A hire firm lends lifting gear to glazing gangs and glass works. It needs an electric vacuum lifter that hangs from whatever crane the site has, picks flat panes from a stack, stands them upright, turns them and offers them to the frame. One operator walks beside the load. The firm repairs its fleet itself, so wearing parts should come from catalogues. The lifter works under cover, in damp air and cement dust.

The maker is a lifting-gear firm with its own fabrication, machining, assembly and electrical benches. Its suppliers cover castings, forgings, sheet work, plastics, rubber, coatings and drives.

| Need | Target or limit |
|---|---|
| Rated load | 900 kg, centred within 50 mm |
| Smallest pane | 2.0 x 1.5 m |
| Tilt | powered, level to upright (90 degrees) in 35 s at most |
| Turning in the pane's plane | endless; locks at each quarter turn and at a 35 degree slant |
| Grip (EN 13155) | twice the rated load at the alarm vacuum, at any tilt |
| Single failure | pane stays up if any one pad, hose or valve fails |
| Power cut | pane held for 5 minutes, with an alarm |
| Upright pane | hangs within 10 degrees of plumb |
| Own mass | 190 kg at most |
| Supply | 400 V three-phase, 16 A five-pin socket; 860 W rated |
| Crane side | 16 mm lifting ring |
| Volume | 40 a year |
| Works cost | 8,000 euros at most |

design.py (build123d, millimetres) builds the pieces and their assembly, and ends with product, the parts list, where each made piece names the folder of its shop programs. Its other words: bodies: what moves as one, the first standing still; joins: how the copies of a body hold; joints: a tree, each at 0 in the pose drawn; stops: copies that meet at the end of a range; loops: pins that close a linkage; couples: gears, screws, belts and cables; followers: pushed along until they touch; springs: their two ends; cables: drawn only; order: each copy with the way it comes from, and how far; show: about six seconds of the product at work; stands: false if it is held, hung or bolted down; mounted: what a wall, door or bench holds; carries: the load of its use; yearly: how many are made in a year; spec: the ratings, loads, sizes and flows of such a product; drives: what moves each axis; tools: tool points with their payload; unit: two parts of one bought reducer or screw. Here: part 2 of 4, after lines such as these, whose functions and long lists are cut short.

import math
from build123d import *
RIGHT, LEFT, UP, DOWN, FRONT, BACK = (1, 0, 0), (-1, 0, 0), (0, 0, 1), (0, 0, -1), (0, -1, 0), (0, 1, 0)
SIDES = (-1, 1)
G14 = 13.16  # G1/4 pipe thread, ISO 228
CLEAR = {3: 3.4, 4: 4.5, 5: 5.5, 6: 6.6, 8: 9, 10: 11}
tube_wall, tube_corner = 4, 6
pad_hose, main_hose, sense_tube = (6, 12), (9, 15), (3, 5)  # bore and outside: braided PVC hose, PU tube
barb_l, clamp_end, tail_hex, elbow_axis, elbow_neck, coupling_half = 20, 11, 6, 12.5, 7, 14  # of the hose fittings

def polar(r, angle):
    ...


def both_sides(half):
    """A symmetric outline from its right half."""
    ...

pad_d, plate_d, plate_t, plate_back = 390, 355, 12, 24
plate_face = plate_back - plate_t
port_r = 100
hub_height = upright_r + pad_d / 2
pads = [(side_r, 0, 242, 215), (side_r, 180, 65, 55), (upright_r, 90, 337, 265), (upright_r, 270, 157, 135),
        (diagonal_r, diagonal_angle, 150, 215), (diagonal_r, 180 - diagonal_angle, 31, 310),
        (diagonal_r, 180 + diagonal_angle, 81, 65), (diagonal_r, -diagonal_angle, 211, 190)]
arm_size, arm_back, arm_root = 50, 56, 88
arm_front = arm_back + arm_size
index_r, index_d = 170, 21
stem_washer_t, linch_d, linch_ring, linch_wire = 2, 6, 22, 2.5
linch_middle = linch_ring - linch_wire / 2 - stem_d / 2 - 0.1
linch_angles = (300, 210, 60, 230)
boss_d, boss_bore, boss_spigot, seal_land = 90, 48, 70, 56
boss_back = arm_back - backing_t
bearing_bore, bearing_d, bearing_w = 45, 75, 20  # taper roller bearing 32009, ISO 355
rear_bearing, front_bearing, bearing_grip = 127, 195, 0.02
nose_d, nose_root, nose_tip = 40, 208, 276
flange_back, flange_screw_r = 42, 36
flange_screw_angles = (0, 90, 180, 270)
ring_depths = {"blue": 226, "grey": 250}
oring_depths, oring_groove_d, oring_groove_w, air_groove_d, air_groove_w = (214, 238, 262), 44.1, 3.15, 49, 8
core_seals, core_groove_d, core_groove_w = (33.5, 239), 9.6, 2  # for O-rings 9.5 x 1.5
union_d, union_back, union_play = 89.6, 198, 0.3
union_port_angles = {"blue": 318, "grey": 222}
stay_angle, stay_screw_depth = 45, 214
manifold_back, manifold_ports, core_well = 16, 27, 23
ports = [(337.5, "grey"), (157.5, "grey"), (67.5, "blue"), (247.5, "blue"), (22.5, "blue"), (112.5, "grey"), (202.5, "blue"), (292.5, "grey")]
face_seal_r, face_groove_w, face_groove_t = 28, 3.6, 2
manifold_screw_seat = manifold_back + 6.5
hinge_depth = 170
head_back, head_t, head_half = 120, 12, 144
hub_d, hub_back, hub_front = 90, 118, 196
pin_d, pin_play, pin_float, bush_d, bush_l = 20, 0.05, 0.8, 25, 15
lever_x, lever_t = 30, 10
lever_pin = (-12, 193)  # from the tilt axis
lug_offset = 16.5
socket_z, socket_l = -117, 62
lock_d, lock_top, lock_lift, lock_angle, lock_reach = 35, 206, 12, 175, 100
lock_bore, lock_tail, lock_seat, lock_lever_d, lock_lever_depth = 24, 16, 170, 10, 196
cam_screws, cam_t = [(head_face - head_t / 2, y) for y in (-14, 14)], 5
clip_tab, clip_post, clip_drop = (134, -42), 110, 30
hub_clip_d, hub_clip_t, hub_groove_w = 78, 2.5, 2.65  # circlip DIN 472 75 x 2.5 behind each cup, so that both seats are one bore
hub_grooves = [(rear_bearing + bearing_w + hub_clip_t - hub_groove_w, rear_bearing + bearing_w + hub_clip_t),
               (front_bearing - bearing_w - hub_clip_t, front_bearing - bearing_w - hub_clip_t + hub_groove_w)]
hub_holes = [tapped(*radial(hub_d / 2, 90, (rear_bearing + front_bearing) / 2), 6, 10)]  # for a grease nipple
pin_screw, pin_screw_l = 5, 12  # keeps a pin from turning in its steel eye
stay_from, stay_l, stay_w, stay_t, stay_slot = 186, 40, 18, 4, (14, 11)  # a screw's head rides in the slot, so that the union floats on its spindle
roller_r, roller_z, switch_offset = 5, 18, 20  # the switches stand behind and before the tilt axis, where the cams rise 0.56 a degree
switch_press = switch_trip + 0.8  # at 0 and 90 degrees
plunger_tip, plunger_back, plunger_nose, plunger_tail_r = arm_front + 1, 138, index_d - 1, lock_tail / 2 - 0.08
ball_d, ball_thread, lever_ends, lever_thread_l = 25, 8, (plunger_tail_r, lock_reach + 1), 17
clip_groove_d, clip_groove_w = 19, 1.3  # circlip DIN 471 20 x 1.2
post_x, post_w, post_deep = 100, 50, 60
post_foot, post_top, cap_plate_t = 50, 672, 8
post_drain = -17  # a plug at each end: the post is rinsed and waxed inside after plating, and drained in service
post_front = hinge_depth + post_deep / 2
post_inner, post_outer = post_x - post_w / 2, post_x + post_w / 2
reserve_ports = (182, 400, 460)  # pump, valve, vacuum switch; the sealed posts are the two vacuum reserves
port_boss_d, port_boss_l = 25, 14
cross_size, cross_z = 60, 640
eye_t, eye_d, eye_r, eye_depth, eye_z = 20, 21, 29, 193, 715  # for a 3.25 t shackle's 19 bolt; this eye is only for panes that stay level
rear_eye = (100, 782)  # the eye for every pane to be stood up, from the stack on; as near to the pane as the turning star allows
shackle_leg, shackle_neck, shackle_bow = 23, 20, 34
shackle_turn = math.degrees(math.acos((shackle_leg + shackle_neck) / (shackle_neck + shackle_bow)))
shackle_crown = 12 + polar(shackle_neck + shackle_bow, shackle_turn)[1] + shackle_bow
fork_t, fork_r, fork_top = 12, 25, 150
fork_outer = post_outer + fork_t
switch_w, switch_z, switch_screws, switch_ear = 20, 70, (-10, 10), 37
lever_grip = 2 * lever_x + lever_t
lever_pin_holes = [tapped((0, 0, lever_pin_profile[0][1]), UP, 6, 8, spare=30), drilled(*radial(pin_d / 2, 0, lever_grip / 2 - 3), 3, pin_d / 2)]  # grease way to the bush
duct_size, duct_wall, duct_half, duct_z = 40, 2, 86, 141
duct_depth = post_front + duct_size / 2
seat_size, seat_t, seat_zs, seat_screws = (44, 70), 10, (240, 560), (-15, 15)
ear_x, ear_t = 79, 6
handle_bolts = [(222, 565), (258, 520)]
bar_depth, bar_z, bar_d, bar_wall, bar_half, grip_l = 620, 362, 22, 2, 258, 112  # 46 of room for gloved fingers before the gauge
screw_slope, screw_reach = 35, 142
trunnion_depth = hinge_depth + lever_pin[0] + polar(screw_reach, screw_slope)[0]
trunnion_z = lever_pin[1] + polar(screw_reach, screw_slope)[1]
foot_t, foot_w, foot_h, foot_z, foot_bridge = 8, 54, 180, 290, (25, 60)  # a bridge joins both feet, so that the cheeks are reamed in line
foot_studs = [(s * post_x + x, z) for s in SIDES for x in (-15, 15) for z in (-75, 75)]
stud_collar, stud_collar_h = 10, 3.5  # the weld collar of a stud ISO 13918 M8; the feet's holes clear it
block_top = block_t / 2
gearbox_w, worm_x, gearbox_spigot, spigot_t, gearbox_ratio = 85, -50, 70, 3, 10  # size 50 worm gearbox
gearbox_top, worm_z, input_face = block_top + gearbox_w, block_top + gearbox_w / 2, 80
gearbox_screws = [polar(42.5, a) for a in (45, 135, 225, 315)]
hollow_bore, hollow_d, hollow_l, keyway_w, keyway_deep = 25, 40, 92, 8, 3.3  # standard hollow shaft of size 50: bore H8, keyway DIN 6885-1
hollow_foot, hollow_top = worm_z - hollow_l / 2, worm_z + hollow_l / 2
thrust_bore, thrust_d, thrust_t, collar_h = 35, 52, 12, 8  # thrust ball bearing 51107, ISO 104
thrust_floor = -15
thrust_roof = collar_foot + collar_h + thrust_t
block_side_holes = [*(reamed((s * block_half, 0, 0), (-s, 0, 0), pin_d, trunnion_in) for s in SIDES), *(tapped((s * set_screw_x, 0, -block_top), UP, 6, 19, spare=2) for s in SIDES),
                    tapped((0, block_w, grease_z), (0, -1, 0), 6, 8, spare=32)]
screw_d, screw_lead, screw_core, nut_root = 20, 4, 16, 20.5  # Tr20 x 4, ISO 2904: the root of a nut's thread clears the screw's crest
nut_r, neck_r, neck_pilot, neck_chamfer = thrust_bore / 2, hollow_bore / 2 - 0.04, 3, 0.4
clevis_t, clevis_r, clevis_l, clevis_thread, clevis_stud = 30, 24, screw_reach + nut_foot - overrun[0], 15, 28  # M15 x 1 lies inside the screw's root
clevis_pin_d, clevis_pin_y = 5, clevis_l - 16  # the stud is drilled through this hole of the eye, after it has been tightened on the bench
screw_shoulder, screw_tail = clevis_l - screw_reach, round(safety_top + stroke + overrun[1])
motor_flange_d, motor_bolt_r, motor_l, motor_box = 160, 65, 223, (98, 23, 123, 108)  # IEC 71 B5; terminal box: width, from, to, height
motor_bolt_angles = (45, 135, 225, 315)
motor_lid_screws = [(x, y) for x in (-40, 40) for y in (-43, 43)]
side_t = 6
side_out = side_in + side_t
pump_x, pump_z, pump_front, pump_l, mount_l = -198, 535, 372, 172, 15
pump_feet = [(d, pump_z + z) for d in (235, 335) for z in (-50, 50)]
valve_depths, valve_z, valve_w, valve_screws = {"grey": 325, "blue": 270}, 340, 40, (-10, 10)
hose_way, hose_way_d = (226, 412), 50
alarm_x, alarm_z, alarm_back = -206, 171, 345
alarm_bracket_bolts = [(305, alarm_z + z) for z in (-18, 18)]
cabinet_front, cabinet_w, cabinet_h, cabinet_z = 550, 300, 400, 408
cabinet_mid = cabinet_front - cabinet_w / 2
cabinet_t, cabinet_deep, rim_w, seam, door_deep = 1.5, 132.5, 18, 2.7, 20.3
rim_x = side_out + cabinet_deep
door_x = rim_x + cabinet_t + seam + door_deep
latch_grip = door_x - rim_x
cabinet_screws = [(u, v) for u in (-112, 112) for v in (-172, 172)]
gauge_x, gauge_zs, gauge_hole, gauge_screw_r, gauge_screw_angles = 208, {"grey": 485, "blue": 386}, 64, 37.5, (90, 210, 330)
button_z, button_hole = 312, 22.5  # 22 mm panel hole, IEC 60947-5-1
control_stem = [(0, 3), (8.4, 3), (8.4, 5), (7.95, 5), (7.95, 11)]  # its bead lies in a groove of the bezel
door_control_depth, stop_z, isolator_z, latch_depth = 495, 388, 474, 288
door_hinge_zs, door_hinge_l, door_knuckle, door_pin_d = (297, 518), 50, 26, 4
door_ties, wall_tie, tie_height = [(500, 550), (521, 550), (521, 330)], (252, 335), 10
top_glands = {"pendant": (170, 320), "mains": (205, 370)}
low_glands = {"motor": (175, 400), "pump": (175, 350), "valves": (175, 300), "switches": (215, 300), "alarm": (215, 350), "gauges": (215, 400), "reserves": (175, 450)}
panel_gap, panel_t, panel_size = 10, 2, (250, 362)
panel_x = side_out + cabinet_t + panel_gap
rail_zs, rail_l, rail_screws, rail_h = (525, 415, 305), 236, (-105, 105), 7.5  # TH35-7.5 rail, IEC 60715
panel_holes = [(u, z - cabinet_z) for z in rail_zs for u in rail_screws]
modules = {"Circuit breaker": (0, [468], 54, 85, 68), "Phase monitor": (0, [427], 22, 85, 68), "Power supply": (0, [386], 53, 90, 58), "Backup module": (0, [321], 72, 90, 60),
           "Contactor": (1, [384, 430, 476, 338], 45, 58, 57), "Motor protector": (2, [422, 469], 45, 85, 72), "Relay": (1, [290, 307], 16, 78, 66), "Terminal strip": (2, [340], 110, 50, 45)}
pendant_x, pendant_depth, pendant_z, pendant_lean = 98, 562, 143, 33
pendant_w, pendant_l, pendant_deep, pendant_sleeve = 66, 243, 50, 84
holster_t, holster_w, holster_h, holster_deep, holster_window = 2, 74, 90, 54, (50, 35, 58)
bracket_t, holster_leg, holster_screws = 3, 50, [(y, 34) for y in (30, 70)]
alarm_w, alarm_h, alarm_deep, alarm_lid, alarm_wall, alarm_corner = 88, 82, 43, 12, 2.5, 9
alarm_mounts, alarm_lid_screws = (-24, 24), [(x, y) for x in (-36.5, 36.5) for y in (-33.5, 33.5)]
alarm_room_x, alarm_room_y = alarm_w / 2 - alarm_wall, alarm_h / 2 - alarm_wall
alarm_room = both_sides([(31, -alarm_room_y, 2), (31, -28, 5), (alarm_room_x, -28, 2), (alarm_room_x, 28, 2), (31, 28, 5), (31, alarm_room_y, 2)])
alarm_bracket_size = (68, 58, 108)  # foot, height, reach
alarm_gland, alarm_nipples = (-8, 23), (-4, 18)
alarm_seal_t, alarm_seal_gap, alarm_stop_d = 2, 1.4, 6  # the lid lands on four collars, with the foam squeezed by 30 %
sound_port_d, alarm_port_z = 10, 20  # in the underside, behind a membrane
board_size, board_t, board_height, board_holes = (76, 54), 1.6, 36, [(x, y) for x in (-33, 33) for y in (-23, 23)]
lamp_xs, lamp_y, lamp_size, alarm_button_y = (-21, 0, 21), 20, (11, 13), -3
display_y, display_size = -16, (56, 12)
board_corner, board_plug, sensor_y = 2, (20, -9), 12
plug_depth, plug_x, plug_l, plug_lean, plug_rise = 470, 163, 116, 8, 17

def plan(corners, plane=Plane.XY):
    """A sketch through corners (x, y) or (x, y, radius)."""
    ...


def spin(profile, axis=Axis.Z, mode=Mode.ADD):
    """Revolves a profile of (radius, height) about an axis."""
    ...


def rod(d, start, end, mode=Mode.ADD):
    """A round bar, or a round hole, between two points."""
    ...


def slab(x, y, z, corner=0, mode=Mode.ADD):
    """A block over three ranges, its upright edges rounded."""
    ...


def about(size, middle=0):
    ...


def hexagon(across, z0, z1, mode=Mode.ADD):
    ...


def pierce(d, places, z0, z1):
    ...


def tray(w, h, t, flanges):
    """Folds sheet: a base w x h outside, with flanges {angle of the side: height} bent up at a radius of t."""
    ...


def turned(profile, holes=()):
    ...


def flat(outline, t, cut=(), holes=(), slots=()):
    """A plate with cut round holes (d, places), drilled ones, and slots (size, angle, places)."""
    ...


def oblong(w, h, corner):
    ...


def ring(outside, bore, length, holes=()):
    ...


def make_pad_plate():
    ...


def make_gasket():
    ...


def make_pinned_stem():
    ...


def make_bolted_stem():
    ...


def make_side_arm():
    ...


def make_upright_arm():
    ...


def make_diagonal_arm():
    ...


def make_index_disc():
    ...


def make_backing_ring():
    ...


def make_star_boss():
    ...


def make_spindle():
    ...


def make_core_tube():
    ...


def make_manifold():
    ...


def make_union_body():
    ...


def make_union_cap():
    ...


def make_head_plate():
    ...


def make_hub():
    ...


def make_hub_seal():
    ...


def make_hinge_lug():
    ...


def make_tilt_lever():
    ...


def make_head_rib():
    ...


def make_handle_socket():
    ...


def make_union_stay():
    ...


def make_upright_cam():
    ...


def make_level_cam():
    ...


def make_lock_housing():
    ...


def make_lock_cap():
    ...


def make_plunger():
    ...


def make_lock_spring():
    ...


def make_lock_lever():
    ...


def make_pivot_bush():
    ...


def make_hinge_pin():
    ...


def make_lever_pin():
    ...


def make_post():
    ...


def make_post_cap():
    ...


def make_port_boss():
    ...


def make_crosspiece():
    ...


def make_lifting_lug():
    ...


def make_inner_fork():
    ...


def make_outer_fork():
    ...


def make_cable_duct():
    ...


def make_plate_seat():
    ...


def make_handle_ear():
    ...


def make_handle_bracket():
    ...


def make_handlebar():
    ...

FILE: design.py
def make_switchgear_panel():
    return flat(oblong(*panel_size, 4), panel_t, [(CLEAR[5], cabinet_screws), (CLEAR[4], panel_holes)])


def make_holster():
    with BuildPart() as holster:
        tray(holster_w, holster_h, holster_t, dict.fromkeys((0, 180, 270), holster_deep))
        w, h, y = holster_window
        slab(about(w), about(h, y - holster_h / 2), (0, holster_t), 8, Mode.SUBTRACT)
    return holster.part


def make_holster_bracket():
    with BuildPart() as bracket:
        tray(holster_w, holster_h, bracket_t, {180: holster_leg})
        for y, z in holster_screws:
            rod(CLEAR[5], (-holster_w / 2, y - holster_h / 2, z), (bracket_t - holster_w / 2, y - holster_h / 2, z), Mode.SUBTRACT)
    return bracket.part


def make_alarm_bracket():
    """The base carries the alarm; the flange lies on the pump plate."""
    foot, height, reach = alarm_bracket_size
    with BuildPart() as bracket:
        tray(reach, height, bracket_t, {180: foot})
        pierce(CLEAR[4], [(-alarm_x - side_out - reach / 2 + x, 0) for x in alarm_mounts], 0, bracket_t)
        for depth, z in alarm_bracket_bolts:
            rod(CLEAR[6], (-reach / 2, z - alarm_z, alarm_back - depth), (bracket_t - reach / 2, z - alarm_z, alarm_back - depth), Mode.SUBTRACT)
    return bracket.part


def make_alarm_box():
    with BuildPart() as box:
        slab(about(alarm_w), about(alarm_h), (0, alarm_deep - alarm_seal_gap), alarm_corner)
        extrude(plan(alarm_room, Plane.XY.offset(alarm_wall)), alarm_deep, UP, mode=Mode.SUBTRACT)
        for places, d, top in ((board_holes, 7, board_height), ([(x, 0) for x in alarm_mounts], 10, 12), (alarm_lid_screws, alarm_stop_d, alarm_deep)):
            for x, y in places:
                rod(d, (x, y, alarm_wall), (x, y, top))
        pierce(4, alarm_lid_screws, 0, alarm_deep)
        pierce(2.3, board_holes, board_height - 10, board_height)
        pierce(3.4, [(x, 0) for x in alarm_mounts], 0, 10.5)
        rod(12.4, (alarm_w / 2 - alarm_wall, *alarm_gland), (alarm_w / 2, *alarm_gland), Mode.SUBTRACT)
        for x in alarm_nipples:
            rod(8.4, (x, alarm_room_y, alarm_port_z), (x, alarm_h / 2, alarm_port_z), Mode.SUBTRACT)
        rod(sound_port_d, (0, -alarm_room_y, alarm_port_z), (0, -alarm_h / 2, alarm_port_z), Mode.SUBTRACT)
    return box.part


def make_alarm_seal():
    with BuildPart() as seal:
        slab(about(alarm_w), about(alarm_h), (0, alarm_seal_t), alarm_corner)
        extrude(plan(alarm_room), alarm_seal_t, UP, mode=Mode.SUBTRACT)
        pierce(alarm_stop_d + 0.2, alarm_lid_screws, 0, alarm_seal_t)
    return seal.part


def make_alarm_lid():
    with BuildPart() as lid:
        slab(about(alarm_w), about(alarm_h), (0, alarm_lid), alarm_corner)
        chamfer(lid.edges().group_by(Axis.Z)[-1], 1.5)
        extrude(plan(alarm_room), alarm_lid - 3, UP, mode=Mode.SUBTRACT)
        pierce(2.8, alarm_lid_screws, 0, alarm_lid - 2.5)
        for (w, h), x, y in [(display_size, 0, display_y)] + [(lamp_size, x, lamp_y) for x in lamp_xs]:
            slab(about(w + 0.4, x), about(h + 0.4, y), (0, alarm_lid), 1.2, Mode.SUBTRACT)
        pierce(10.4, [(0, alarm_button_y)], 0, alarm_lid)
    return lid.part


def make_display_window():
    return flat(oblong(*display_size, 1), 3)


def make_lamp_window():
    return flat(oblong(*lamp_size, 1), 3)


def make_alarm_board():
    return flat(oblong(*board_size, board_corner), board_t, [(3.2, board_holes)])


# ---- Standard parts
HEX = {3: (5.5, 2, 2.4), 4: (7, 2.8, 3.2), 5: (8, 3.5, 4.7), 6: (10, 4, 5.2), 8: (13, 5.3, 6.8), 10: (16, 6.4, 8.4), 12: (18, 7.5, 6), 16: (24, 10, 8)}  # across flats, head, nut
SOCKET = {4: (7, 3), 5: (8.5, 4), 6: (10, 5), 8: (13, 6)}  # head, key
BUTTON = {4: (7.6, 2.2, 2.5), 5: (9.5, 2.75, 3), 6: (10.5, 3.3, 4)}  # head, height, key


def shank(d, length):
    spin([(0, 0), (0, -length), (d / 2 - 0.5, -length), (d / 2, 0.5 - length), (d / 2, 0)])


def make_hex_bolt(d, length):
    across, head, _ = HEX[d]
    with BuildPart() as bolt:
        hexagon(across, 0, head)
        spin([(across / 2, head), (across, head), (across, head - across * 0.29)], mode=Mode.SUBTRACT)
        shank(d, length)
    return bolt.part


def make_cap_screw(d, length):
    head, key = SOCKET[d]
    with BuildPart() as screw:
        spin([(0, 0), (head / 2, 0), (head / 2, 0.9 * d), (head / 2 - 0.1 * d, d), (0, d)])
        hexagon(key, 0.45 * d, d, Mode.SUBTRACT)
        shank(d, length)
    return screw.part


def make_button_screw(d, length):
    head, height, key = BUTTON[d]
    with BuildPart() as screw:
        spin([(0, 0), (head / 2, 0), (head / 2, 0.4), (head * 0.42, height * 0.6), (head * 0.28, height), (0, height)])
        hexagon(key, height * 0.4, height, Mode.SUBTRACT)
        shank(d, length)
    return screw.part


def make_countersunk_screw(d, length):
    with BuildPart() as screw:
        spin([(0, 0), (1.12 * d, 0), (d / 2, -0.62 * d), (0, -0.62 * d)])
        shank(d, length)
        hexagon(0.6 * d, -0.44 * d, 0, Mode.SUBTRACT)
    return screw.part


def make_tapping_screw(d, length):
    with BuildPart() as screw:
        spin([(0, -length), (0.3, -length), (d / 2, 0.8 * d - length), (d / 2, 0), (0.95 * d, 0), (0.95 * d, 0.45 * d), (0.6 * d, 0.83 * d), (0, 0.83 * d)])
        for w, h in ((d, 0.6), (0.6, d)):
            slab(about(w), about(h), (0.4 * d, d), mode=Mode.SUBTRACT)
    return screw.part


def make_set_screw(d, length):
    with BuildPart() as screw:
        shank(d, length)
        hexagon(d / 2, -d, 0, Mode.SUBTRACT)
    return screw.part

def make_nut(d, insert=0, across=None, height=None):
    across, height = across or HEX[d][0], height or HEX[d][2]
    with BuildPart() as nut:
        hexagon(across, 0, height)
        if insert:
            spin([(0, height), (across * 0.47, height), (across * 0.4, height + insert), (0, height + insert)])
        pierce(d, [(0, 0)], 0, height + insert)
    return nut.part


def make_oring(bore, cord):
    with BuildPart() as oring:
        Torus((bore + cord) / 2, cord / 2)
    return oring.part


def make_circlip():
    with BuildPart() as clip:
        with BuildSketch():
            with Locations((-0.6, 0)):
                Circle(11.5)
            with Locations((11.2, -3), (11.2, 3)):
                Circle(2.2)
                Circle(1, mode=Mode.SUBTRACT)
            Circle(clip_groove_d / 2, mode=Mode.SUBTRACT)
            with Locations((10, 0)):
                Rectangle(10, 2, mode=Mode.SUBTRACT)
        extrude(amount=1.2)
    return clip.part


def make_hub_circlip():
    with BuildPart() as clip:
        with BuildSketch():
            Circle(hub_clip_d / 2)
            with Locations((1.5, 0)):
                Circle(33.9, mode=Mode.SUBTRACT)
            with Locations((32.5, -12), (32.5, 12)):
                Circle(3.5)
                Circle(1.5, mode=Mode.SUBTRACT)
            with Locations((hub_clip_d / 2, 0)):
                Rectangle(20, 18, mode=Mode.SUBTRACT)
        extrude(amount=hub_clip_t)
    return clip.part


def make_grease_nipple():
    with BuildPart() as nipple:
        spin([(0, -5.5), (3, -5.5), (3, 3), (2, 4), (2, 6), (3.25, 7.5), (3.25, 8.5), (2.2, 10), (0, 10)])
        hexagon(7, 0, 3)
    return nipple.part


def make_post_plug():
    with BuildPart() as plug:
        spin([(0, -8), (G14 / 2 - 1, -8), (G14 / 2, -7), (G14 / 2, 2), (0, 2)])
        hexagon(7, -3, 2, Mode.SUBTRACT)
    return plug.part


def make_weld_stud():
    return turned([(0, 0), (stud_collar / 2, 0), (stud_collar / 2, stud_collar_h - 1), (4, stud_collar_h), (4, 25), (0, 25)])


def make_linch_pin():
    with BuildPart() as pin:
        head = linch_middle + linch_ring
        rod(linch_d, (-15, 0, 0), (head, 0, 0))
        slab(about(11, head), about(11), (-linch_d / 2, 8), 2)
        with Locations((linch_middle, 0, (linch_d + linch_wire) / 2)):
            Torus(linch_ring, linch_wire / 2 + 0.02, mode=Mode.SUBTRACT)
    return pin.part


def make_linch_ring():
    with BuildPart() as wire:
        with Locations((linch_middle, 0, (linch_d + linch_wire) / 2)):
            Torus(linch_ring, linch_wire / 2)
    return wire.part


def make_gland(d):
    across = d + 3
    with BuildPart() as gland:
        hexagon(across, 0, 3.5)
        spin([(0, -8), (d / 2, -8), (d / 2, 5.5), (d / 2 + 2.4, 5.5), (d / 2 + 2.4, d + 4), (d / 2, d + 9), (0, d + 9)])
        pierce(d - 5, [(0, 0)], -8, d + 9)
    return gland.part


def barb(hose, start, way, side, length=barb_l):
    """A hose tail with its worm-drive clamp, whose screw lies toward that side; the hose under the band is drawn with it"""
    r, band, way, side = hose[0] / 2, hose[1] / 2 + 0.8, Vector(way), Vector(side)
    spin([(0, 0), (r, 0), (r, 2), (band, 2), (band, clamp_end), (r, clamp_end), (r, length), (0, length)], Axis(start, way))
    spin([(0, -5), (3.3, -5), (3.3, 5), (2, 5), (2, 7), (3, 7), (3, 11), (0, 11)], Axis(Vector(start) + way * (clamp_end / 2 + 1) + side * (band + 2), way.cross(side)))


def make_hose_tail(hose=pad_hose):
    with BuildPart() as tail:
        rod(G14, (0, 0, -8), (0, 0, 0))
        hexagon(17, 0, tail_hex)
        barb(hose, (0, 0, tail_hex), UP, RIGHT)
        pierce(hose[0] - 1.5, [(0, 0)], 0, tail_hex + barb_l)
        pierce(8, [(0, 0)], -8, tail_hex - 1)
    return tail.part


def make_elbow(branches=(RIGHT,), across=17):
    centre = Vector(0, 0, elbow_axis)
    with BuildPart() as elbow:
        rod(G14, (0, 0, -8), (0, 0, 0))
        hexagon(across, 0, 5)
        spin([(0, 5), (7.8, 5), (7.8, 20, 4), (0, 20)])
        for way in branches:
            barb(pad_hose, centre + Vector(way) * elbow_neck, way, UP)
            rod(pad_hose[0] - 1.5, centre, centre + Vector(way) * (elbow_neck + barb_l), Mode.SUBTRACT)
        pierce(7.6, [(0, 0)], -8, 17)
    return elbow.part


def make_coupling():
    """Its tails lie inside the hose, whose two lengths are drawn as one"""
    with BuildPart() as coupling:
        spin([(0, -coupling_half), (6.6, -coupling_half), (6.6, -8), (8.5, -8), (8.5, 6), (6.6, 6), (6.6, coupling_half), (0, coupling_half)])
        for s in SIDES:
            hexagon(14, *sorted((s * (coupling_half - 4), s * coupling_half)))
            barb((pad_hose[1] + 0.8, pad_hose[1]), (0, 0, s * coupling_half), (0, 0, s), RIGHT, clamp_end + 1)
        pierce(pad_hose[1] + 0.2, [(0, 0)], *about(2 * (coupling_half + clamp_end + 1)))
    return coupling.part


def make_hose_clip():
    with BuildPart() as clip:
        slab(about(14), (-clip_drop, 7), (0, 2))
        rod(22, (-7, -clip_drop, 8), (7, -clip_drop, 8))
        rod(16, (-7, -clip_drop, 8), (7, -clip_drop, 8), Mode.SUBTRACT)
        pierce(CLEAR[6], [(0, 0)], 0, 2)
    return clip.part


def make_standoff():
    with BuildPart() as standoff:
        hexagon(10, 0, clip_post)
        shank(6, 9)
        pierce(6, [(0, 0)], clip_post - 13, clip_post)
    return standoff.part


def make_grommet():
    r = hose_way_d / 2
    return turned([(r - 3, -2), (r + 2, -2), (r + 2, 0), (r, 0), (r, side_t), (r + 2, side_t), (r + 2, side_t + 2), (r - 3, side_t + 2)])


def make_duct_bush():
    inside = duct_size - 2 * duct_wall
    with BuildPart() as bush:
        slab(about(inside + 0.4), about(inside + 0.4), (-8, 0), duct_wall)
        slab(about(duct_size), about(duct_size), (0, 2), 2 * duct_wall)
        slab(about(inside - 3), about(inside - 3), (-8, 2), 1, Mode.SUBTRACT)
    return bush.part


def make_cable_tie():
    with BuildPart() as tie:
        slab(about(19), about(19), (0, 4), 2)
        rod(13, (-2, 0, tie_height), (2, 0, tie_height))
        rod(10.5, (-2, 0, tie_height), (2, 0, tie_height), Mode.SUBTRACT)
    return tie.part


def make_earth_stud():
    return turned([(0, 0), (5.5, 0), (5.5, 1), (3, 1), (3, 12.5), (2.5, 13), (0, 13)])


def make_earth_lug():
    with BuildPart() as lug:
        extrude(plan([(-6, -6, 6), (4, -6, 4), (9, -2), (20, -2), (20, 2), (9, 2), (4, 6, 4), (-6, 6, 6)]), 1)
        rod(5, (11, 0, 2), (21, 0, 2))
        pierce(6.4, [(0, 0)], 0, 1)
    return lug.part


def make_port_screen():
    with BuildPart() as screen:
        with BuildSketch():
            Circle(13)
            with GridLocations(2.4, 2.4, 4, 4):  # the mesh
                Rectangle(1.8, 1.8, mode=Mode.SUBTRACT)
        extrude(amount=0.6)
    return screen.part


def make_bearing_cone():
    return turned([(bearing_bore / 2, 0), (29.5, 0), (29.5, 2), (34, 3), (35, 4.5), (31.2, 18.5), (26, 18.5), (26, bearing_w), (bearing_bore / 2, bearing_w)])


def make_bearing_cup():
    return turned([(35.02, 4.5), (bearing_d / 2, 4.5), (bearing_d / 2, bearing_w), (30.82, bearing_w)])


def make_lip_seal():
    return turned([(seal_land / 2 + 2, 0), (bearing_d / 2, 0), (bearing_d / 2, 7), (35, 7), (35, 2), (31, 2), (30.5, 6), (seal_land / 2 - 0.3, 5)])


def make_shaft_nut():
    with BuildPart() as nut:
        spin([(bearing_bore / 2, 0), (28, 0), (32.5, 2), (32.5, 9), (29, 12), (bearing_bore / 2, 12)])
        with PolarLocations(32.5, 4):
            Box(5, 6, 30, mode=Mode.SUBTRACT)
    return nut.part


def make_thrust_race():
    return ring(thrust_d, 37, 3.6)


def make_thrust_cage():
    return turned([(19, 3.6), (24.5, 3.6), (24.5, 8.4), (25.7, 8.4), (25.7, thrust_t), (thrust_bore / 2, thrust_t), (thrust_bore / 2, 8.4), (19, 8.4)])


def make_v_ring():
    return turned([(nut_r - 0.3, 0), (21.5, 0), (21.5, 4), (19.5, 4.5), (23, 7), (22, 7), (nut_r - 0.3, 4.5)])


def make_lead_screw():
    crests = [z for z in range(round(screw_shoulder) + 3, screw_tail - screw_lead, screw_lead)]
    form = [(r / 2, z + dz) for z in crests for r, dz in ((screw_d, 0), (screw_core, 0.5), (screw_core, 2), (screw_d, 2.5))]  # the helix as rings
    with BuildPart() as screw:
        spin([(0, screw_shoulder - clevis_stud), (clevis_thread / 2, screw_shoulder - clevis_stud), (clevis_thread / 2, screw_shoulder), (screw_d / 2, screw_shoulder), *form, (screw_d / 2, screw_tail), (0, screw_tail)])
        rod(clevis_pin_d, (0, -screw_d, clevis_pin_y - screw_reach), (0, screw_d, clevis_pin_y - screw_reach), Mode.SUBTRACT)
        pierce(10, [(0, 0)], screw_tail - 22, screw_tail)
        for s in SIDES:  # flats for a 15 spanner
            slab(sorted((s * 7.5, s * screw_d)), about(2 * screw_d), (screw_tail - 8, screw_tail), mode=Mode.SUBTRACT)
    return screw.part


def make_ball_knob():
    with BuildPart() as knob:
        Sphere(ball_d / 2)
        slab(about(ball_d), about(ball_d), (-ball_d, -11), mode=Mode.SUBTRACT)
        pierce(ball_thread, [(0, 0)], -11, 3)
    return knob.part


def make_tube_plug():
    inside = arm_size - 2 * tube_wall
    with BuildPart() as plug:
        slab(about(inside + 0.08), about(inside + 0.08), (-12, 0), 2)  # its ribs as one face
        slab(about(inside + 3), about(inside + 3), (0, 2), 4)
        slab(about(inside - 5), about(inside - 5), (-12, -1), 2, Mode.SUBTRACT)
    return plug.part


def make_grip():
    with BuildPart() as grip:
        spin([(bar_d / 2 - 0.3, 0), (15.5, 0), (15.5, 6), (14, 9), (15, 55, 200), (14, grip_l - 14), (15.5, grip_l - 8), (15.5, grip_l, 4), (0, grip_l), (0, grip_l - 4), (bar_d / 2 - 0.3, grip_l - 4)])
        for a in range(20, 360, 45):
            rod(3, (*polar(15.2, a), 16), (*polar(15.2, a), grip_l - 20), Mode.SUBTRACT)
    return grip.part


def make_shackle():
    """The bolt lies along x."""
    leg, neck, crown = shackle_leg, shackle_neck, shackle_crown
    waist = (leg + neck - polar(neck, shackle_turn)[0], 12 + polar(neck, shackle_turn)[1])
    with BuildPart() as shackle:
        with BuildLine(Plane.XZ) as path:
            RadiusArc((leg, 12), waist, neck)
            ThreePointArc(waist, (0, crown), (-waist[0], waist[1]))
            RadiusArc((-waist[0], waist[1]), (-leg, 12), neck)
        with BuildSketch(Plane((leg, 0, 12))):
            Circle(8)
        sweep(path=path.wire())
        for s in SIDES:
            spin([(0, 14), (19, 14, 3), (19, 32, 3), (0, 32)], Axis((0, 0, 0), (s, 0, 0)))
        rod(19.6, (-32, 0, 0), (32, 0, 0), Mode.SUBTRACT)
    return shackle.part


def make_shackle_bolt():
    with BuildPart() as bolt:
        hexagon(28, 0, 14)
        shank(19, 84)
    return bolt.part


def make_crane_ring():
    with BuildPart() as link:
        Torus(28, 8, rotation=(0, 90, 0))
    return link.part


# ---- Bought units
def make_gearbox_case():
    worm = lambda y: (worm_x, y, worm_z)
    with BuildPart() as case:
        slab((-60, 60), about(94), (block_top, gearbox_top), 14)
        for z in (block_top + 12, worm_z + 4):
            slab((52, 62), about(60), (z, z + 26), mode=Mode.SUBTRACT)
        rod(gearbox_spigot, (0, 0, block_top - spigot_t), (0, 0, gearbox_top + spigot_t))
        spin([(0, -60), (24, -60), (24, -46), (34, -46), (34, 46), (24, 46), (24, 63), (48, 70), (motor_flange_d / 2, 70), (motor_flange_d / 2, input_face), (0, input_face)], Axis(worm(0), (0, -1, 0)))
        rod(110, worm(-input_face), worm(4 - input_face), Mode.SUBTRACT)
        rod(24.1, worm(-input_face), worm(0), Mode.SUBTRACT)
        rod(27, worm(-44), worm(48), Mode.SUBTRACT)
        pierce(hollow_d + 0.4, [(0, 0)], hollow_foot, hollow_top)
        pierce(75, [(0, 0)], *about(26, worm_z))
        pierce(8, gearbox_screws, block_top, block_top + 14)
        for x, z in (polar(motor_bolt_r, a) for a in motor_bolt_angles):
            rod(8, (worm_x + x, -input_face, worm_z + z), (worm_x + x, 10 - input_face, worm_z + z), Mode.SUBTRACT)
    return case.part


def make_gearbox_wheel():
    with BuildPart() as wheel:
        rod(hollow_d, (0, 0, hollow_foot), (0, 0, hollow_top))
        rod(73, (0, 0, worm_z - 12), (0, 0, worm_z + 12))
        spin([(0, hollow_foot), (hollow_bore / 2 + 1, hollow_foot), (hollow_bore / 2, hollow_foot + 1), (hollow_bore / 2, hollow_top - 1), (hollow_bore / 2 + 1, hollow_top), (0, hollow_top)], mode=Mode.SUBTRACT)
        slab((0, hollow_bore / 2 + keyway_deep), about(keyway_w), (hollow_foot, hollow_top), mode=Mode.SUBTRACT)
    return wheel.part


def make_gearbox_worm():
    """In the motor's frame."""
    with BuildPart() as worm:
        rod(26, (0, 0, -127.95), (0, 0, -36.05))
        rod(24, (0, 0, -37), (0, 0, -5))
        pierce(14, [(0, 0)], -33, -5)
        slab((0, 9.3), about(5), (-33, -5), mode=Mode.SUBTRACT)
    return worm.part


def make_motor_frame():
    """z runs from the flange to the fan, y toward the terminal box."""
    w, start, end, height = motor_box
    with BuildPart() as frame:
        spin([(0, -3.5), (55, -3.5), (55, 0), (motor_flange_d / 2, 0), (motor_flange_d / 2, 9), (52, 9, 3), (54, 36), (58, 38), (58, 150), (65, 150), (65, 166), (50, 172), (50, 196), (0, 196)])
        with Locations((0, 0, 94)):
            with PolarLocations(61, 32):
                Box(12, 3, 104)
        for a in motor_bolt_angles:
            rod(11, (*polar(62, a), 128), (*polar(62, a), 151))
        extrude(plan([(x, y + (start + end) / 2, r) for x, y, r in oblong(w, end - start, 7)], Plane.XZ.offset(-66)), 66 + 8 - height)
        slab(about(w - 30), (50, 66), (start + 16, end - 8))
        slab(about(w - 8), (72, height), (start + 12, end - 12), mode=Mode.SUBTRACT)
        slab((-24, w / 2 - 12), (72, 90), (start + 20, end - 20))  # terminal board and brake rectifier
        for z in (start + 27, end - 27):
            rod(16, (w / 2, 86, z), (w / 2 - 4, 86, z), Mode.SUBTRACT)
        for x, y in motor_lid_screws:
            rod(4, (x, height - 8, (start + end) / 2 - y), (x, height - 18, (start + end) / 2 - y), Mode.SUBTRACT)
        pierce(10, [polar(motor_bolt_r, a) for a in motor_bolt_angles], 0, 9)
        pierce(15.4, [(0, 0)], -4, 196)
        pierce(66, [(0, 0)], 49, 131)
    return frame.part


def make_motor_lid():
    """z is square to the lid."""
    w, start, end, _ = motor_box
    with BuildPart() as lid:
        slab(about(w), about(end - start), (0, 7), 7)
        fillet(lid.edges().group_by(Axis.Z)[-1], 2.5)
        for u in (-24, 24):
            slab(about(2.5, u), about(end - start - 8), (7, 8))
            slab(about(w - 8), about(2.5, u), (7, 8))
        pierce(CLEAR[4], motor_lid_screws, 0, 7)
    return lid.part


def make_motor_cowl():
    with BuildPart() as cowl:
        spin([(65, 152), (67, 152), (67, motor_l - 16, 10), (59, motor_l, 3), (0, motor_l), (0, motor_l - 1.5), (58, motor_l - 1.5), (65, motor_l - 17)])
        with BuildSketch(Plane.XY.offset(motor_l).rotated((0, 0, 45))):
            with Locations(*[p for p in GridLocations(10, 10, 12, 12).local_locations if p.position.length < 51]):
                Rectangle(7.5, 7.5)
        extrude(amount=-2, mode=Mode.SUBTRACT)
        for a in motor_bolt_angles:  # the heads of its screws
            spin([(0, 66), (3.8, 66), (3.8, 68), (2.4, 69.4), (0, 69.4)], Axis((0, 0, 159), (*polar(1, a), 0)))
    return cowl.part


def make_motor_rotor():
    with BuildPart() as rotor:
        spin([(0, -30), (7, -30), (7, -4), (7.5, -4), (7.5, 50), (32.5, 50), (32.5, 130), (7.5, 130), (7.5, 198), (56, 198), (56, 200), (12, 200), (12, 216), (0, 216)])
        slab((0, 9), about(5), (-27, -7))
        with Locations((0, 0, 207)):
            with PolarLocations(33, 7):
                Box(44, 2, 16)
    return rotor.part


def make_limit_switch():
    """z is up from the tilt axis, x square to the fork."""
    with BuildPart() as switch:
        slab(about(switch_w), about(30), (34, 84), 2)
        rod(14, (0, 0, 30), (0, 0, 34))
        rod(10, (0, 0, 84), (0, 0, 96))
        pierce(8.2, [(0, 0)], 30, 54)
        for y in switch_screws:
            rod(CLEAR[4], (-switch_w, y, switch_z), (switch_w, y, switch_z), Mode.SUBTRACT)
    return switch.part


def make_switch_plunger():
    with BuildPart() as plunger:
        rod(2 * roller_r, (-2.5, 0, roller_r), (2.5, 0, roller_r))
        rod(8, (0, 0, roller_r + 0.5), (0, 0, 34))
    return plunger.part


def make_vacuum_switch():
    """The lead leaves along y."""
    with BuildPart() as switch:
        rod(G14, (0, 0, -8), (0, 0, 0))
        hexagon(22, 0, 9)
        rod(26, (0, 0, 9), (0, 0, 38))
        slab(about(27), about(27), (38, 60), 3)
        rod(13, (0, 0, 50), (0, 22, 50))
        pierce(4, [(0, 0)], -8, 6)
    return switch.part


def make_pump():
    """z runs toward the operator and ends at the ribbed cover; the head points to -x."""
    foot = -pump_x - side_out - mount_l
    with BuildPart() as pump:
        spin([(0, -pump_l), (45, -pump_l, 6), (45, -62), (50, -58), (50, -2, 8), (0, -2)])
        with Locations((0, 0, -112)):
            with PolarLocations(46, 20):
                Box(10, 3, 96)
        for turn in (60, 180, 300):
            for step in (5, 17, 29, 41):
                reach = 50 - 0.72 * step
                chevron = [(step, 0), (step + polar(reach, 60)[0], polar(reach, 60)[1]), (step + 4 + polar(reach, 60)[0], polar(reach, 60)[1]), (step + 4, 0)]
                chevron += [(x, -y) for x, y in chevron[2:0:-1]]
                extrude(plan(chevron, Plane.XY.offset(-12).rotated((0, 0, turn))), 13)
        spin([(0, -4), (12, -4), (12, 3, 1.5), (6, 3), (6, 1.5), (0, 1.5)], Axis((17, -19, 0), UP))
        slab((-66, -40), about(56), (-64, -8), 4)
        slab((-76, -66), about(64), (-68, -4), 3)
        for y in (-25, 25):  # the cylinder head's screws
            for z in (-61, -11):
                spin([(0, 0), (4.2, 0), (4.2, 4), (2, 4), (2, 1.5), (0, 1.5)], Axis((-76, y, z), LEFT))
        slab((-58, -30), (-66, -36), (-120, -80), 4)
        for depth, z in pump_feet:
            slab((foot - 12, foot), about(40, (z - pump_z) * 0.8), about(22, depth - pump_front))
            rod(6, (foot - 11, z - pump_z, depth - pump_front), (foot, z - pump_z, depth - pump_front), Mode.SUBTRACT)
        slab((-74, -54), (-32, -28), about(22, -36))
        rod(G14, (-64, -32, -36), (-64, -20, -36), Mode.SUBTRACT)
        spin([(0, 26), (6, 26), (6, 34), (8, 34), (8, 42, 2), (0, 42)], Axis((-62, 0, -36), (0, 1, 0)))
    return pump.part


def make_rubber_mount():
    with BuildPart() as mount:
        rod(20, (0, 0, 0), (0, 0, mount_l))
        rod(6, (0, 0, -15), (0, 0, mount_l + 9))
    return mount.part


def make_valve_body():
    with BuildPart() as body:
        slab(about(valve_w), about(32), about(30), 2)
        rod(G14, (-valve_w / 2, 0, 3), (10 - valve_w / 2, 0, 3), Mode.SUBTRACT)
        pierce(G14, [(0, 0)], -15, -5)
        rod(6, (-valve_w / 2, 0, 3), (0, 0, 3), Mode.SUBTRACT)
        pierce(5, [(0, 0)], -5, 8)
        for y in valve_screws:
            rod(5, (valve_w / 2, y, 0), (valve_w / 2 - 10, y, 0), Mode.SUBTRACT)
    return body.part


def make_valve_coil():
    with BuildPart() as solenoid:
        slab(about(36), about(32), (15, 64), 5)
        hexagon(14, 64, 70)
        slab(about(26), (16, 34), (28, 56), 3)
    return solenoid.part


def make_filter_head():
    """The nipple screws up into the valve."""
    with BuildPart() as head:
        rod(G14, (0, 0, 8), (0, 0, 0))
        hexagon(17, -10, 0)
        rod(13, (0, 0, -10), (0, 0, -38))
        slab((-46, 18), about(36), (-62, -38), 4)
        barb(main_hose, (-36, 0, -62), DOWN, LEFT)
        for y in (-9, 9):
            rod(sense_tube[0], (-36, y, -38), (-36, y, -28))
    return head.part


def make_filter_bowl():
    return turned([(0, -110), (16, -110, 9), (16, -62), (14, -62), (14, -108, 7), (0, -108)])


def make_gauge_case():
    with BuildPart() as case:
        spin([(0, -42), (sense_tube[0] / 2, -42), (sense_tube[0] / 2, -33), (5, -33), (5, -28), (31.5, -28), (31.5, 0), (42.5, 0), (42.5, 1.5), (34, 3), (33.5, 9, 2), (28, 9), (28, 1), (0, 1)])
        pierce(3.4, [polar(gauge_screw_r, a) for a in gauge_screw_angles], 0, 4)
        pierce(6, [polar(gauge_screw_r, a) for a in gauge_screw_angles], 1.5, 4)
    return case.part


def make_gauge_dial():
    with BuildPart() as dial:
        rod(56, (0, 0, 1), (0, 0, 5))
        pierce(2, [(0, 0)], 1, 5)
        with Locations((0, 0, 5)):
            with PolarLocations(22.5, 11, -45, 270, endpoint=True):
                Box(5, 0.9, 0.8, mode=Mode.SUBTRACT)
    return dial.part


def make_gauge_pointer():
    with BuildPart() as pointer:
        extrude(plan([(-8, -1.6), (21, -0.4), (21, 0.4), (-8, 1.6)], Plane.XY.offset(5.6).rotated((0, 0, -45))), 0.8)
        rod(6, (0, 0, 5), (0, 0, 6.8))
        rod(2, (0, 0, 1), (0, 0, 5))
    return pointer.part


def make_control_bezel(legend=False):
    with BuildPart() as bezel:
        spin([(0, -14), (11, -14), (11, 0), (14.5, 0), (14.5, 9), (13, 11), (8, 11), (8, 5), (8.5, 5), (8.5, 3), (0, 3)])
        if legend:
            slab(about(30), (-15, 30), (0, 1.5), 3)
    return bezel.part


def make_button_cap():
    return turned([*control_stem, (12, 11), (12, 14, 2), (0, 14)])


def make_mushroom():
    return turned([*control_stem, (11, 11), (11, 13), (19, 14), (19, 25, 4), (0, 27)])


def make_isolator_knob():
    with BuildPart() as knob:
        spin([*control_stem, (11, 11), (11, 16), (0, 16)])
        extrude(plan([(-11, 16), (11, 16), (11, 32, 2), (2, 32, 2), (-11, 23, 2)], Plane.YZ.offset(-4)), 8)
    return knob.part


def make_contact_block(size=30):
    with BuildPart() as block:
        slab(about(size), about(size + 10), (-36, 0), 3)
        pierce(22, [(0, 0)], -15, 0)
    return block.part


def make_latch_housing():
    return turned([(6.1, -16), (11, -16), (11, 0), (14, 0), (14, 3), (12, 5), (8.1, 5), (8.1, -2), (6.1, -2)])


def make_latch_insert():
    with BuildPart() as insert:
        spin([(0, -latch_grip), (6, -latch_grip), (6, -2), (8, -2), (8, 4), (0, 4)])
        slab(about(3), about(20), (1, 4), mode=Mode.SUBTRACT)
        slab(about(8), about(8), (-latch_grip - 2.5, -latch_grip))
        pierce(5, [(0, 0)], -latch_grip - 3, 10 - latch_grip)
    return insert.part


def make_latch_tongue():
    with BuildPart() as tongue:
        extrude(plan([(-9, -9, 9), (30, -9, 5), (30, 9, 5), (-9, 9, 9)]), 3)
        for s in SIDES:  # ramps that draw the door in
            extrude(plan([(s * 2, 3), (s * 9, 3), (s * 9, 0.5)], Plane.YZ.offset(12)), 20, RIGHT, mode=Mode.SUBTRACT)
        slab(about(8), about(8), (0.5, 3), mode=Mode.SUBTRACT)
        pierce(CLEAR[5], [(0, 0)], 0, 3)
    return tongue.part


def make_hinge_leaf(pin):
    """z is up the hinge's axis; the cabinet's front lies at y = 4."""
    way, middle = -1 if pin else 1, door_knuckle / 2
    knuckles = [(-door_hinge_l / 2, -middle), (middle + 0.4, door_hinge_l / 2)] if pin else [(-middle, middle)]
    with BuildPart() as leaf:
        slab(sorted((way * 4.3, way * 10)), (1.5, 4), about(door_hinge_l))
        for span in knuckles:
            slab(sorted((0, way * 6)), (1.5, 3.8), span)
            rod(7.8, (0, 0, span[0]), (0, 0, span[1]))
        pierce(door_pin_d + 0.1 * (not pin), [(0, 0)], *about(door_hinge_l))
    return leaf.part


def make_din_rail():
    half = [(13.5, 0), (13.5, rail_h - 1), (17.5, rail_h - 1), (17.5, rail_h), (12.5, rail_h), (12.5, 1)]
    with BuildPart() as rail:
        extrude(plan(both_sides(half), Plane.YZ.offset(-rail_l / 2)), rail_l)
        pierce(CLEAR[4], [(u, 0) for u in rail_screws], 0, 1)
    return rail.part


def make_module(name):
    """A device that clips over the rail's lips; z = 0 is the rail's face."""
    _, _, w, h, projection = modules[name]
    half = [(17.5, 0), (17.5, -1), (17, -1), (17.8, -4), (h / 2, -4), (h / 2, projection - 18), (22.5, projection - 18), (22.5, projection)]
    with BuildPart() as module:
        extrude(plan(both_sides(half if h > 50 else half[:5] + [(h / 2, projection - 12), (14, projection)]), Plane.YZ.offset(-w / 2)), w)
    return module.part


def make_pendant():
    """y runs up the pendant; the buttons face +z."""
    half = [(pendant_w / 2, 0, 8), (pendant_w / 2, 185), (pendant_w / 2 - 3, 203, 40), (pendant_w / 2, 221), (pendant_w / 2, pendant_l, 9)]
    with BuildPart() as pendant:
        extrude(plan(both_sides(half)), -pendant_deep)
        chamfer(pendant.edges().group_by(Axis.Z)[0] + pendant.edges().group_by(Axis.Z)[-1], 3)
        slab(about(42), (18, 214), (-8, 0), 5, Mode.SUBTRACT)
        slab(about(pendant_w), (226, 229), (-3, 0), mode=Mode.SUBTRACT)
        slab(about(22), (220, 235), (-3, 2), 2)
    return pendant.part


def make_pendant_button():
    return turned([(0, -8), (13.5, -8), (13.5, -1, 2), (9.5, -1), (9, -3), (7.5, -1.5), (0, -1.5)])


def make_pendant_sleeve():
    with BuildPart() as sleeve:
        spin([(0, 0), (22, 0), (22, 16, 6), (15, 32, 10), (13, pendant_sleeve - 8), (9, pendant_sleeve), (0, pendant_sleeve)], Axis((0, pendant_l, -pendant_deep / 2), (0, 1, 0)))
        rod(20, (0, pendant_l + 11, -12), (0, pendant_l + 11, 2))
        rod(13, (0, pendant_l + 11, -2), (0, pendant_l + 11, 2), Mode.SUBTRACT)
    return sleeve.part


def plug_rib(start, end):
    """The grip rib that the plug lies on."""
    under = lambda z: (-plug_rise - z * math.tan(math.radians(plug_lean)), z)
    extrude(plan([(0, start), under(start), under(end), (0, end)], Plane.YZ.offset(-7)), 14, dir=RIGHT)


def make_plug_body():
    with BuildPart() as body:
        spin([(0, 0), (14, 0), (14, 20), (16, 22), (21, 40), (22, 66), (0, 66)])
        plug_rib(24, 66)
    return body.part


def make_plug_head():
    with BuildPart() as head:
        spin([(0, 66), (23, 66), (23, 84), (27, 84), (27, 88), (25, 88), (25, plug_l), (23, plug_l), (23, 92), (0, 92)])
        slab(about(16), (20, 36), (70, 90), 3)
        plug_rib(66, 92)
        for a in range(0, 360, 72):
            rod(5, (*polar(13, a), 92), (*polar(13, a), plug_l - 3))
    return head.part


def make_nipple():
    with BuildPart() as nipple:
        spin([(0, -16), (sense_tube[0] / 2, -16), (sense_tube[0] / 2, -8), (4, -8), (4, 0), (sense_tube[0] / 2, 4), (sense_tube[0] / 2, 14), (0, 14)])
        hexagon(12, 0, 5)
        pierce(1.8, [(0, 0)], -16, 14)
    return nipple.part


def make_alarm_button():
    return turned([(0, -8), (5, -8), (5, 0), (6.5, 0), (6.5, 3, 1.5), (0, 3.5)])


# ---- Frames
def spot(x, depth, z):
    return Vector(x, -depth, z + hub_height)


def aim(x, depth, z, way, across=None):
    """A place whose z points that way."""
    return Location(Plane(spot(x, depth, z), x_dir=across, z_dir=way))


def edgewise(x, t, depth=0, z=0):
    """For a plate drawn in (depth, z), with its middle at x."""
    return aim(x + t / 2, depth, z, LEFT, FRONT)


def outward(side, x, depth, z):
    return aim(side * x, depth, z, (side, 0, 0), (0, side, 0))


def pointing(at, way, across=None):
    return Location(Plane(at, x_dir=across, z_dir=way))


def heading(frame, way=UP):
    """A direction of that frame, in the product's."""
    return tuple(round(v, 5) for v in (frame * Pos(way)).position - frame.position)


FLIP = Rot(180, 0, 0)
LIFT = Pos(0, 0, hub_height)
FACE = aim(0, 0, 0, FRONT, RIGHT)
ACT = LIFT * Pos(0, -trunnion_depth, trunnion_z) * Rot(90 - screw_slope, 0, 0)
MOTOR = ACT * pointing((worm_x, -input_face, worm_z), (0, -1, 0), RIGHT)
MOTOR_LID = MOTOR * pointing((0, motor_box[3] - 8, (motor_box[1] + motor_box[2]) / 2), (0, 1, 0), RIGHT)
EYE = ACT * pointing((0, 0, -screw_reach), RIGHT, (0, 1, 0))
LEVER_PIN = EYE * Pos(0, 0, lever_grip / 2) * FLIP
LOCK = FACE * Pos(0, -index_r) * Rot(0, 0, lock_angle)
LOCK_LEVER = LOCK * pointing((0, 0, lock_lever_depth), RIGHT)
STAY = FACE * Rot(0, 0, stay_angle) * pointing((hub_d / 2, 0, stay_from), RIGHT, UP)
CABINET = outward(1, side_out, cabinet_mid, cabinet_z)
PENDANT = FACE * Pos(pendant_x, pendant_z, pendant_depth) * Rot(pendant_lean, 0, 0)
HOLSTER = PENDANT * Pos(0, holster_h / 2 - holster_t, holster_t) * Rot(0, 180, 0)
HOLSTER_BACK = HOLSTER * Pos(0, 0, holster_deep)
ALARM = aim(alarm_x, alarm_back, alarm_z, FRONT, RIGHT)
ALARM_FACE = ALARM * Pos(0, 0, alarm_deep + alarm_lid)
PUMP = aim(pump_x, pump_front, pump_z, FRONT, RIGHT)
PUMP_INLET = PUMP * pointing((-64, -32, -36), (0, -1, 0))
LATCH = outward(1, door_x, latch_depth, cabinet_z)
PLUG = aim(plug_x, plug_depth, cabinet_z + cabinet_h / 2 + polar(plug_rise, plug_lean)[0], (polar(1, plug_lean)[0], 0, polar(1, plug_lean)[1]), BACK)
pad_places = [FACE * Pos(*polar(r, a)) for r, a, _, _ in pads]
pinned_places = [p * Rot(0, 0, a) for p, a in zip(pad_places, linch_angles)]
elbow_places = [p * Pos(*polar(port_r, a), plate_back) * Rot(0, 0, way) for p, (_, _, a, way) in zip(pad_places, pads)]
arm_places = [FACE * Rot(0, 0, a) * Pos(0, 0, arm_back + arm_size / 2) for _, a, _, _ in pads]
manifold_tails = [FACE * pointing((*polar(boss_d / 2, a), manifold_ports), (*polar(1, a), 0), UP) for a, _ in ports]
union_tails = [FACE * pointing((*polar(union_d / 2, union_port_angles[c]), z), (*polar(1, union_port_angles[c]), 0), UP) for c, z in ring_depths.items()]
couplings = [FACE * pointing((x, z, 68), (*polar(1, a), 0), (*polar(1, a + side), 0)) for x, z, a, side in ((395, -62, -27, 90), (-391, 63, 155, -90), (-68, -231, 240, -90))]
bearing_places = [FACE * Pos(0, 0, rear_bearing), FACE * Pos(0, 0, front_bearing) * FLIP]
thrust_places = [ACT * Pos(0, 0, thrust_floor), ACT * Pos(0, 0, thrust_roof) * FLIP]
pin_screw_top = (pin_d - pin_play) / 2 + pin_screw_l
lug_xs = [s * post_x + u * lug_offset for s in SIDES for u in SIDES]
port_places = [aim(s * post_x, post_front + port_boss_l, z, FRONT, LEFT) for z in reserve_ports for s in SIDES]
stud_places = [aim(x, post_front, foot_z + z, FRONT) for x, z in foot_studs]
plug_places = [aim(s * post_x, hinge_depth - post_drain, z, way) for s in SIDES for z, way in ((post_foot - cap_plate_t, DOWN), (post_top + cap_plate_t, UP))]
grease_places = [frame * pointing(hole["at"], -Vector(hole["along"])) for frame, hole in ((FACE, hub_holes[0]), (LEVER_PIN, lever_pin_holes[0]), (ACT, block_side_holes[-1]))]
valve_places = [Pos(spot(-side_out - valve_w / 2, d, valve_z)) for d in valve_depths.values()]
valve_elbows = [p * pointing((-valve_w / 2, 0, 3), LEFT, UP) for p in valve_places]
gauge_places = [aim(gauge_x, cabinet_front, z, FRONT, RIGHT) for z in gauge_zs.values()]
control_places = [outward(1, door_x, door_control_depth, stop_z), outward(1, door_x, door_control_depth, isolator_z), aim(gauge_x, cabinet_front, button_z, FRONT, RIGHT)]
gland_places = {name: aim(x, d, cabinet_z + side * cabinet_h / 2, (0, 0, side)) for side, glands in ((1, top_glands), (-1, low_glands)) for name, (x, d) in glands.items()}
motor_glands = [MOTOR * pointing((motor_box[0] / 2, 86, z), RIGHT) for z in (motor_box[1] + 27, motor_box[2] - 27)]
alarm_gland_place = ALARM * pointing((alarm_w / 2, *alarm_gland), RIGHT)
nipple_places = [ALARM * pointing((x, alarm_h / 2, alarm_port_z), (0, 1, 0)) for x in alarm_nipples]
door_hinges = [Pos(spot(rim_x, cabinet_front + 4, z)) for z in door_hinge_zs]
tie_places = [aim(door_x - cabinet_t, d, z, LEFT, UP) for d, z in door_ties] + [aim(wall_tie[0], cabinet_front - cabinet_t, wall_tie[1], BACK, UP)]

earth_places = [aim(250, 480, cabinet_z - cabinet_h / 2 + cabinet_t, UP, BACK), aim(door_x - cabinet_t, 470, 275, LEFT, DOWN), aim(-side_out, 290, 458, LEFT, BACK)]
holster_places = [HOLSTER_BACK * pointing((bracket_t - holster_w / 2, y - holster_h / 2, z), RIGHT) for y, z in holster_screws]
switch_places = [Pos(spot(s * (fork_outer + switch_w / 2), hinge_depth - s * switch_offset, 0)) for s in SIDES]
module_places = {name: [outward(1, panel_x + panel_t + rail_h, d, rail_zs[rail]) for d in depths] for name, (rail, depths, *_) in modules.items()}


def at_each(places, piece):
    return [place * piece for place in places]


if __name__ == "__main__":
    assembly = Compound(children=[
        # Suspension
        Pos(spot(0, rear_eye[0], rear_eye[1] + shackle_crown + 12)) * make_crane_ring(),  # Crane ring-1
        Pos(spot(0, *rear_eye)) * make_shackle(),  # Shackle-1
        aim(-32, *rear_eye, LEFT) * make_shackle_bolt(),  # Shackle bolt-1
        aim(32, *rear_eye, RIGHT) * make_nut(19, across=28, height=16),  # Shackle nut-1
        # Mast
        *at_each([Pos(spot(s * post_x, hinge_depth, 0)) for s in SIDES], make_post()),  # Post
        *at_each([Pos(spot(s * post_x, hinge_depth, z)) for s in SIDES for z in (post_foot - cap_plate_t, post_top)], make_post_cap()),  # Post cap
        *at_each(plug_places, make_post_plug()),  # Post plug
        *at_each([p * Pos(0, 0, -port_boss_l) for p in port_places], make_port_boss()),  # Port boss
        Pos(spot(0, hinge_depth, cross_z)) * make_crosspiece(),  # Crosspiece-1
        edgewise(0, eye_t) * make_lifting_lug(),  # Lifting lug-1
        *at_each([outward(s, post_inner - fork_t, hinge_depth, 0) for s in SIDES], make_inner_fork()),  # Inner fork
        *at_each([outward(s, post_outer, hinge_depth, 0) for s in SIDES], make_outer_fork()),  # Outer fork
        Pos(spot(0, duct_depth, duct_z)) * make_cable_duct(),  # Cable duct-1
        *at_each([outward(s, duct_half, duct_depth, duct_z) for s in SIDES], make_duct_bush()),  # Duct bush
        *at_each([outward(s, post_outer, hinge_depth, z) for s in SIDES for z in seat_zs], make_plate_seat()),  # Plate seat
        *at_each([edgewise(s * ear_x, ear_t) for s in SIDES], make_handle_ear()),  # Handle ear
        *at_each(stud_places, make_weld_stud()),  # Weld stud
        *at_each([edgewise(s * (ear_x - ear_t), ear_t) for s in SIDES], make_handle_bracket()),  # Handle bracket
        aim(-bar_half, bar_depth, bar_z, RIGHT) * make_handlebar(),  # Handlebar-1
        *at_each([outward(s, bar_half + 4 - grip_l, bar_depth, bar_z) for s in SIDES], make_grip()),  # Grip
        *at_each([outward(s, ear_x + ear_t / 2, d, z) for s in SIDES for d, z in handle_bolts], make_hex_bolt(8, 25)),  # Handle bolt
        *at_each([outward(s, ear_x - 1.5 * ear_t, d, z) * FLIP for s in SIDES for d, z in handle_bolts], make_nut(8, 2.4)),  # Handle nut
        *at_each([outward(s, fork_outer, hinge_depth, 0) * FLIP for s in SIDES], make_hinge_pin()),  # Hinge pin
        *at_each([outward(s, post_inner - fork_t - pin_float - 0.05, hinge_depth, 0) * FLIP for s in SIDES] + [EYE * Pos(0, 0, -lever_grip / 2 - pin_float - 0.05) * FLIP], make_circlip()),  # Circlip
        *at_each([aim(s * (post_inner - fork_t / 2), hinge_depth, -pin_screw_top, DOWN) for s in SIDES] + [aim(lever_x, hinge_depth + lever_pin[0], lever_pin[1] + pin_screw_top, UP)], make_set_screw(pin_screw, pin_screw_l)),  # Pin screw
        *at_each(switch_places, make_limit_switch()),  # Limit switch
        *at_each([p * Pos(0, 0, roller_z - roller_r + pressed) for p, pressed in zip(switch_places, (0, switch_press))], make_switch_plunger()),  # Switch plunger
        *at_each([outward(s, fork_outer + switch_w, hinge_depth - s * switch_offset + u, switch_z) for s in SIDES for u in switch_screws], make_cap_screw(4, 25)),  # Switch screw
        # Head
        FACE * Pos(0, 0, head_back) * make_head_plate(),  # Head plate-1
        FACE * make_hub(),  # Hub-1
        *at_each([edgewise(x, bush_l, hinge_depth) for x in lug_xs], make_hinge_lug()),  # Hinge lug
        *at_each([edgewise(x, bush_l, hinge_depth) for x in lug_xs] + [edgewise(s * post_x, bush_l, trunnion_depth, trunnion_z) for s in SIDES], make_pivot_bush()),  # Pivot bush
        *at_each([edgewise(s * lever_x, lever_t, hinge_depth) for s in SIDES], make_tilt_lever()),  # Tilt lever
        *at_each([edgewise(s * lever_x, lever_t, hinge_depth) for s in SIDES], make_head_rib()),  # Head rib
        FACE * Pos(0, socket_z, head_back + head_t) * make_handle_socket(),  # Handle socket-1
        FACE * Pos(0, socket_z, head_back + head_t + socket_l) * make_tube_plug(),  # Socket plug-1
        LOCK * make_lock_housing(),  # Lock housing-1
        LOCK * make_plunger(),  # Plunger-1
        LOCK * make_lock_cap(),  # Lock cap-1
        LOCK * Pos(0, 0, plunger_back) * make_lock_spring(),  # Lock spring-1
        LOCK_LEVER * make_lock_lever(),  # Lock lever-1
        LOCK_LEVER * Pos(0, 0, lock_reach) * make_ball_knob(),  # Ball knob-1
        STAY * make_union_stay(),  # Union stay-1
        STAY * Pos(stay_screw_depth - stay_from, 0, (union_d - hub_d) / 2) * make_cap_screw(6, 8),  # Stay bolt-1
        edgewise(head_half + cam_t / 2, cam_t, hinge_depth) * make_upright_cam(),  # Upright cam-1
        edgewise(-head_half - cam_t / 2, cam_t, hinge_depth) * make_level_cam(),  # Level cam-1
        *at_each([outward(s, head_half + cam_t, hinge_depth + d, z) for s in SIDES for d, z in cam_screws], make_cap_screw(5, 16)),  # Cam screw
        FACE * Pos(*clip_tab, head_back + head_t) * make_standoff(),  # Clip post-1
        FACE * Pos(*clip_tab, head_back + head_t + clip_post) * make_hose_clip(),  # Hose clip-1
        FACE * Pos(*clip_tab, head_back + head_t + clip_post + 2) * make_button_screw(6, 10),  # Clip screw-1
        *at_each(bearing_places, make_bearing_cup()),  # Bearing cup
        *at_each(bearing_places, make_bearing_cone()),  # Bearing cone
        *at_each([FACE * Pos(0, 0, z) for z in (hub_grooves[0][1] - hub_clip_t, hub_grooves[1][0])], make_hub_circlip()),  # Hub circlip
        FACE * Pos(0, 0, hub_back + 1) * make_lip_seal(),  # Lip seal-1
        FACE * Pos(0, 0, hub_front) * make_hub_seal(),  # Hub seal-1
        *at_each(grease_places, make_grease_nipple()),  # Grease nipple
        FACE * make_union_body(),  # Union body-1
        *at_each([FACE * Pos(0, 0, z) for z in oring_depths], make_oring(39, 2.5)),  # Union seal
        *at_each(union_tails, make_hose_tail(main_hose)),  # Union tail
        *at_each(manifold_tails + [PUMP_INLET], make_hose_tail()),  # Hose tail
        LEVER_PIN * make_lever_pin(),  # Lever pin-1
        # Star
        FACE * Pos(0, 0, arm_front) * make_index_disc(),  # Index disc-1
        FACE * Pos(0, 0, boss_back) * make_backing_ring(),  # Backing ring-1
        FACE * make_star_boss(),  # Star boss-1
        *at_each(arm_places[:2], make_side_arm()),  # Side arm
        *at_each(arm_places[2:4], make_upright_arm()),  # Upright arm
        *at_each(arm_places[4:], make_diagonal_arm()),  # Diagonal arm
        FACE * make_spindle(),  # Spindle-1
        FACE * Pos(0, 0, front_bearing) * make_shaft_nut(),  # Spindle nut-1
        FACE * Pos(0, 0, nose_tip) * make_union_cap(),  # Union cap-1
        FACE * make_core_tube(),  # Core tube-1
        *at_each([FACE * Pos(0, 0, z) for z in core_seals], make_oring(9.5, 1.5)),  # Core seal
        FACE * make_manifold(),  # Manifold-1
        FACE * Pos(0, 0, flange_back - face_groove_t / 2) * make_oring(2 * face_seal_r - 2.5, 2.5),  # Manifold seal-1
        *at_each([FACE * Pos(*polar(flange_screw_r, a), manifold_screw_seat) * FLIP for a in flange_screw_angles], make_cap_screw(6, 40)),  # Spindle screw
        *at_each(couplings, make_coupling()),  # Hose coupling
        # Pads
        *at_each([p * Pos(0, 0, plate_face) * Rot(0, 0, pad[2]) for p, pad in zip(pad_places, pads)], make_pad_plate()),  # Pad plate
        *at_each(pad_places, make_gasket()),  # Gasket
        *at_each(pinned_places, make_pinned_stem()),  # Pinned stem
        *at_each(pad_places[4:], make_bolted_stem()),  # Bolted stem
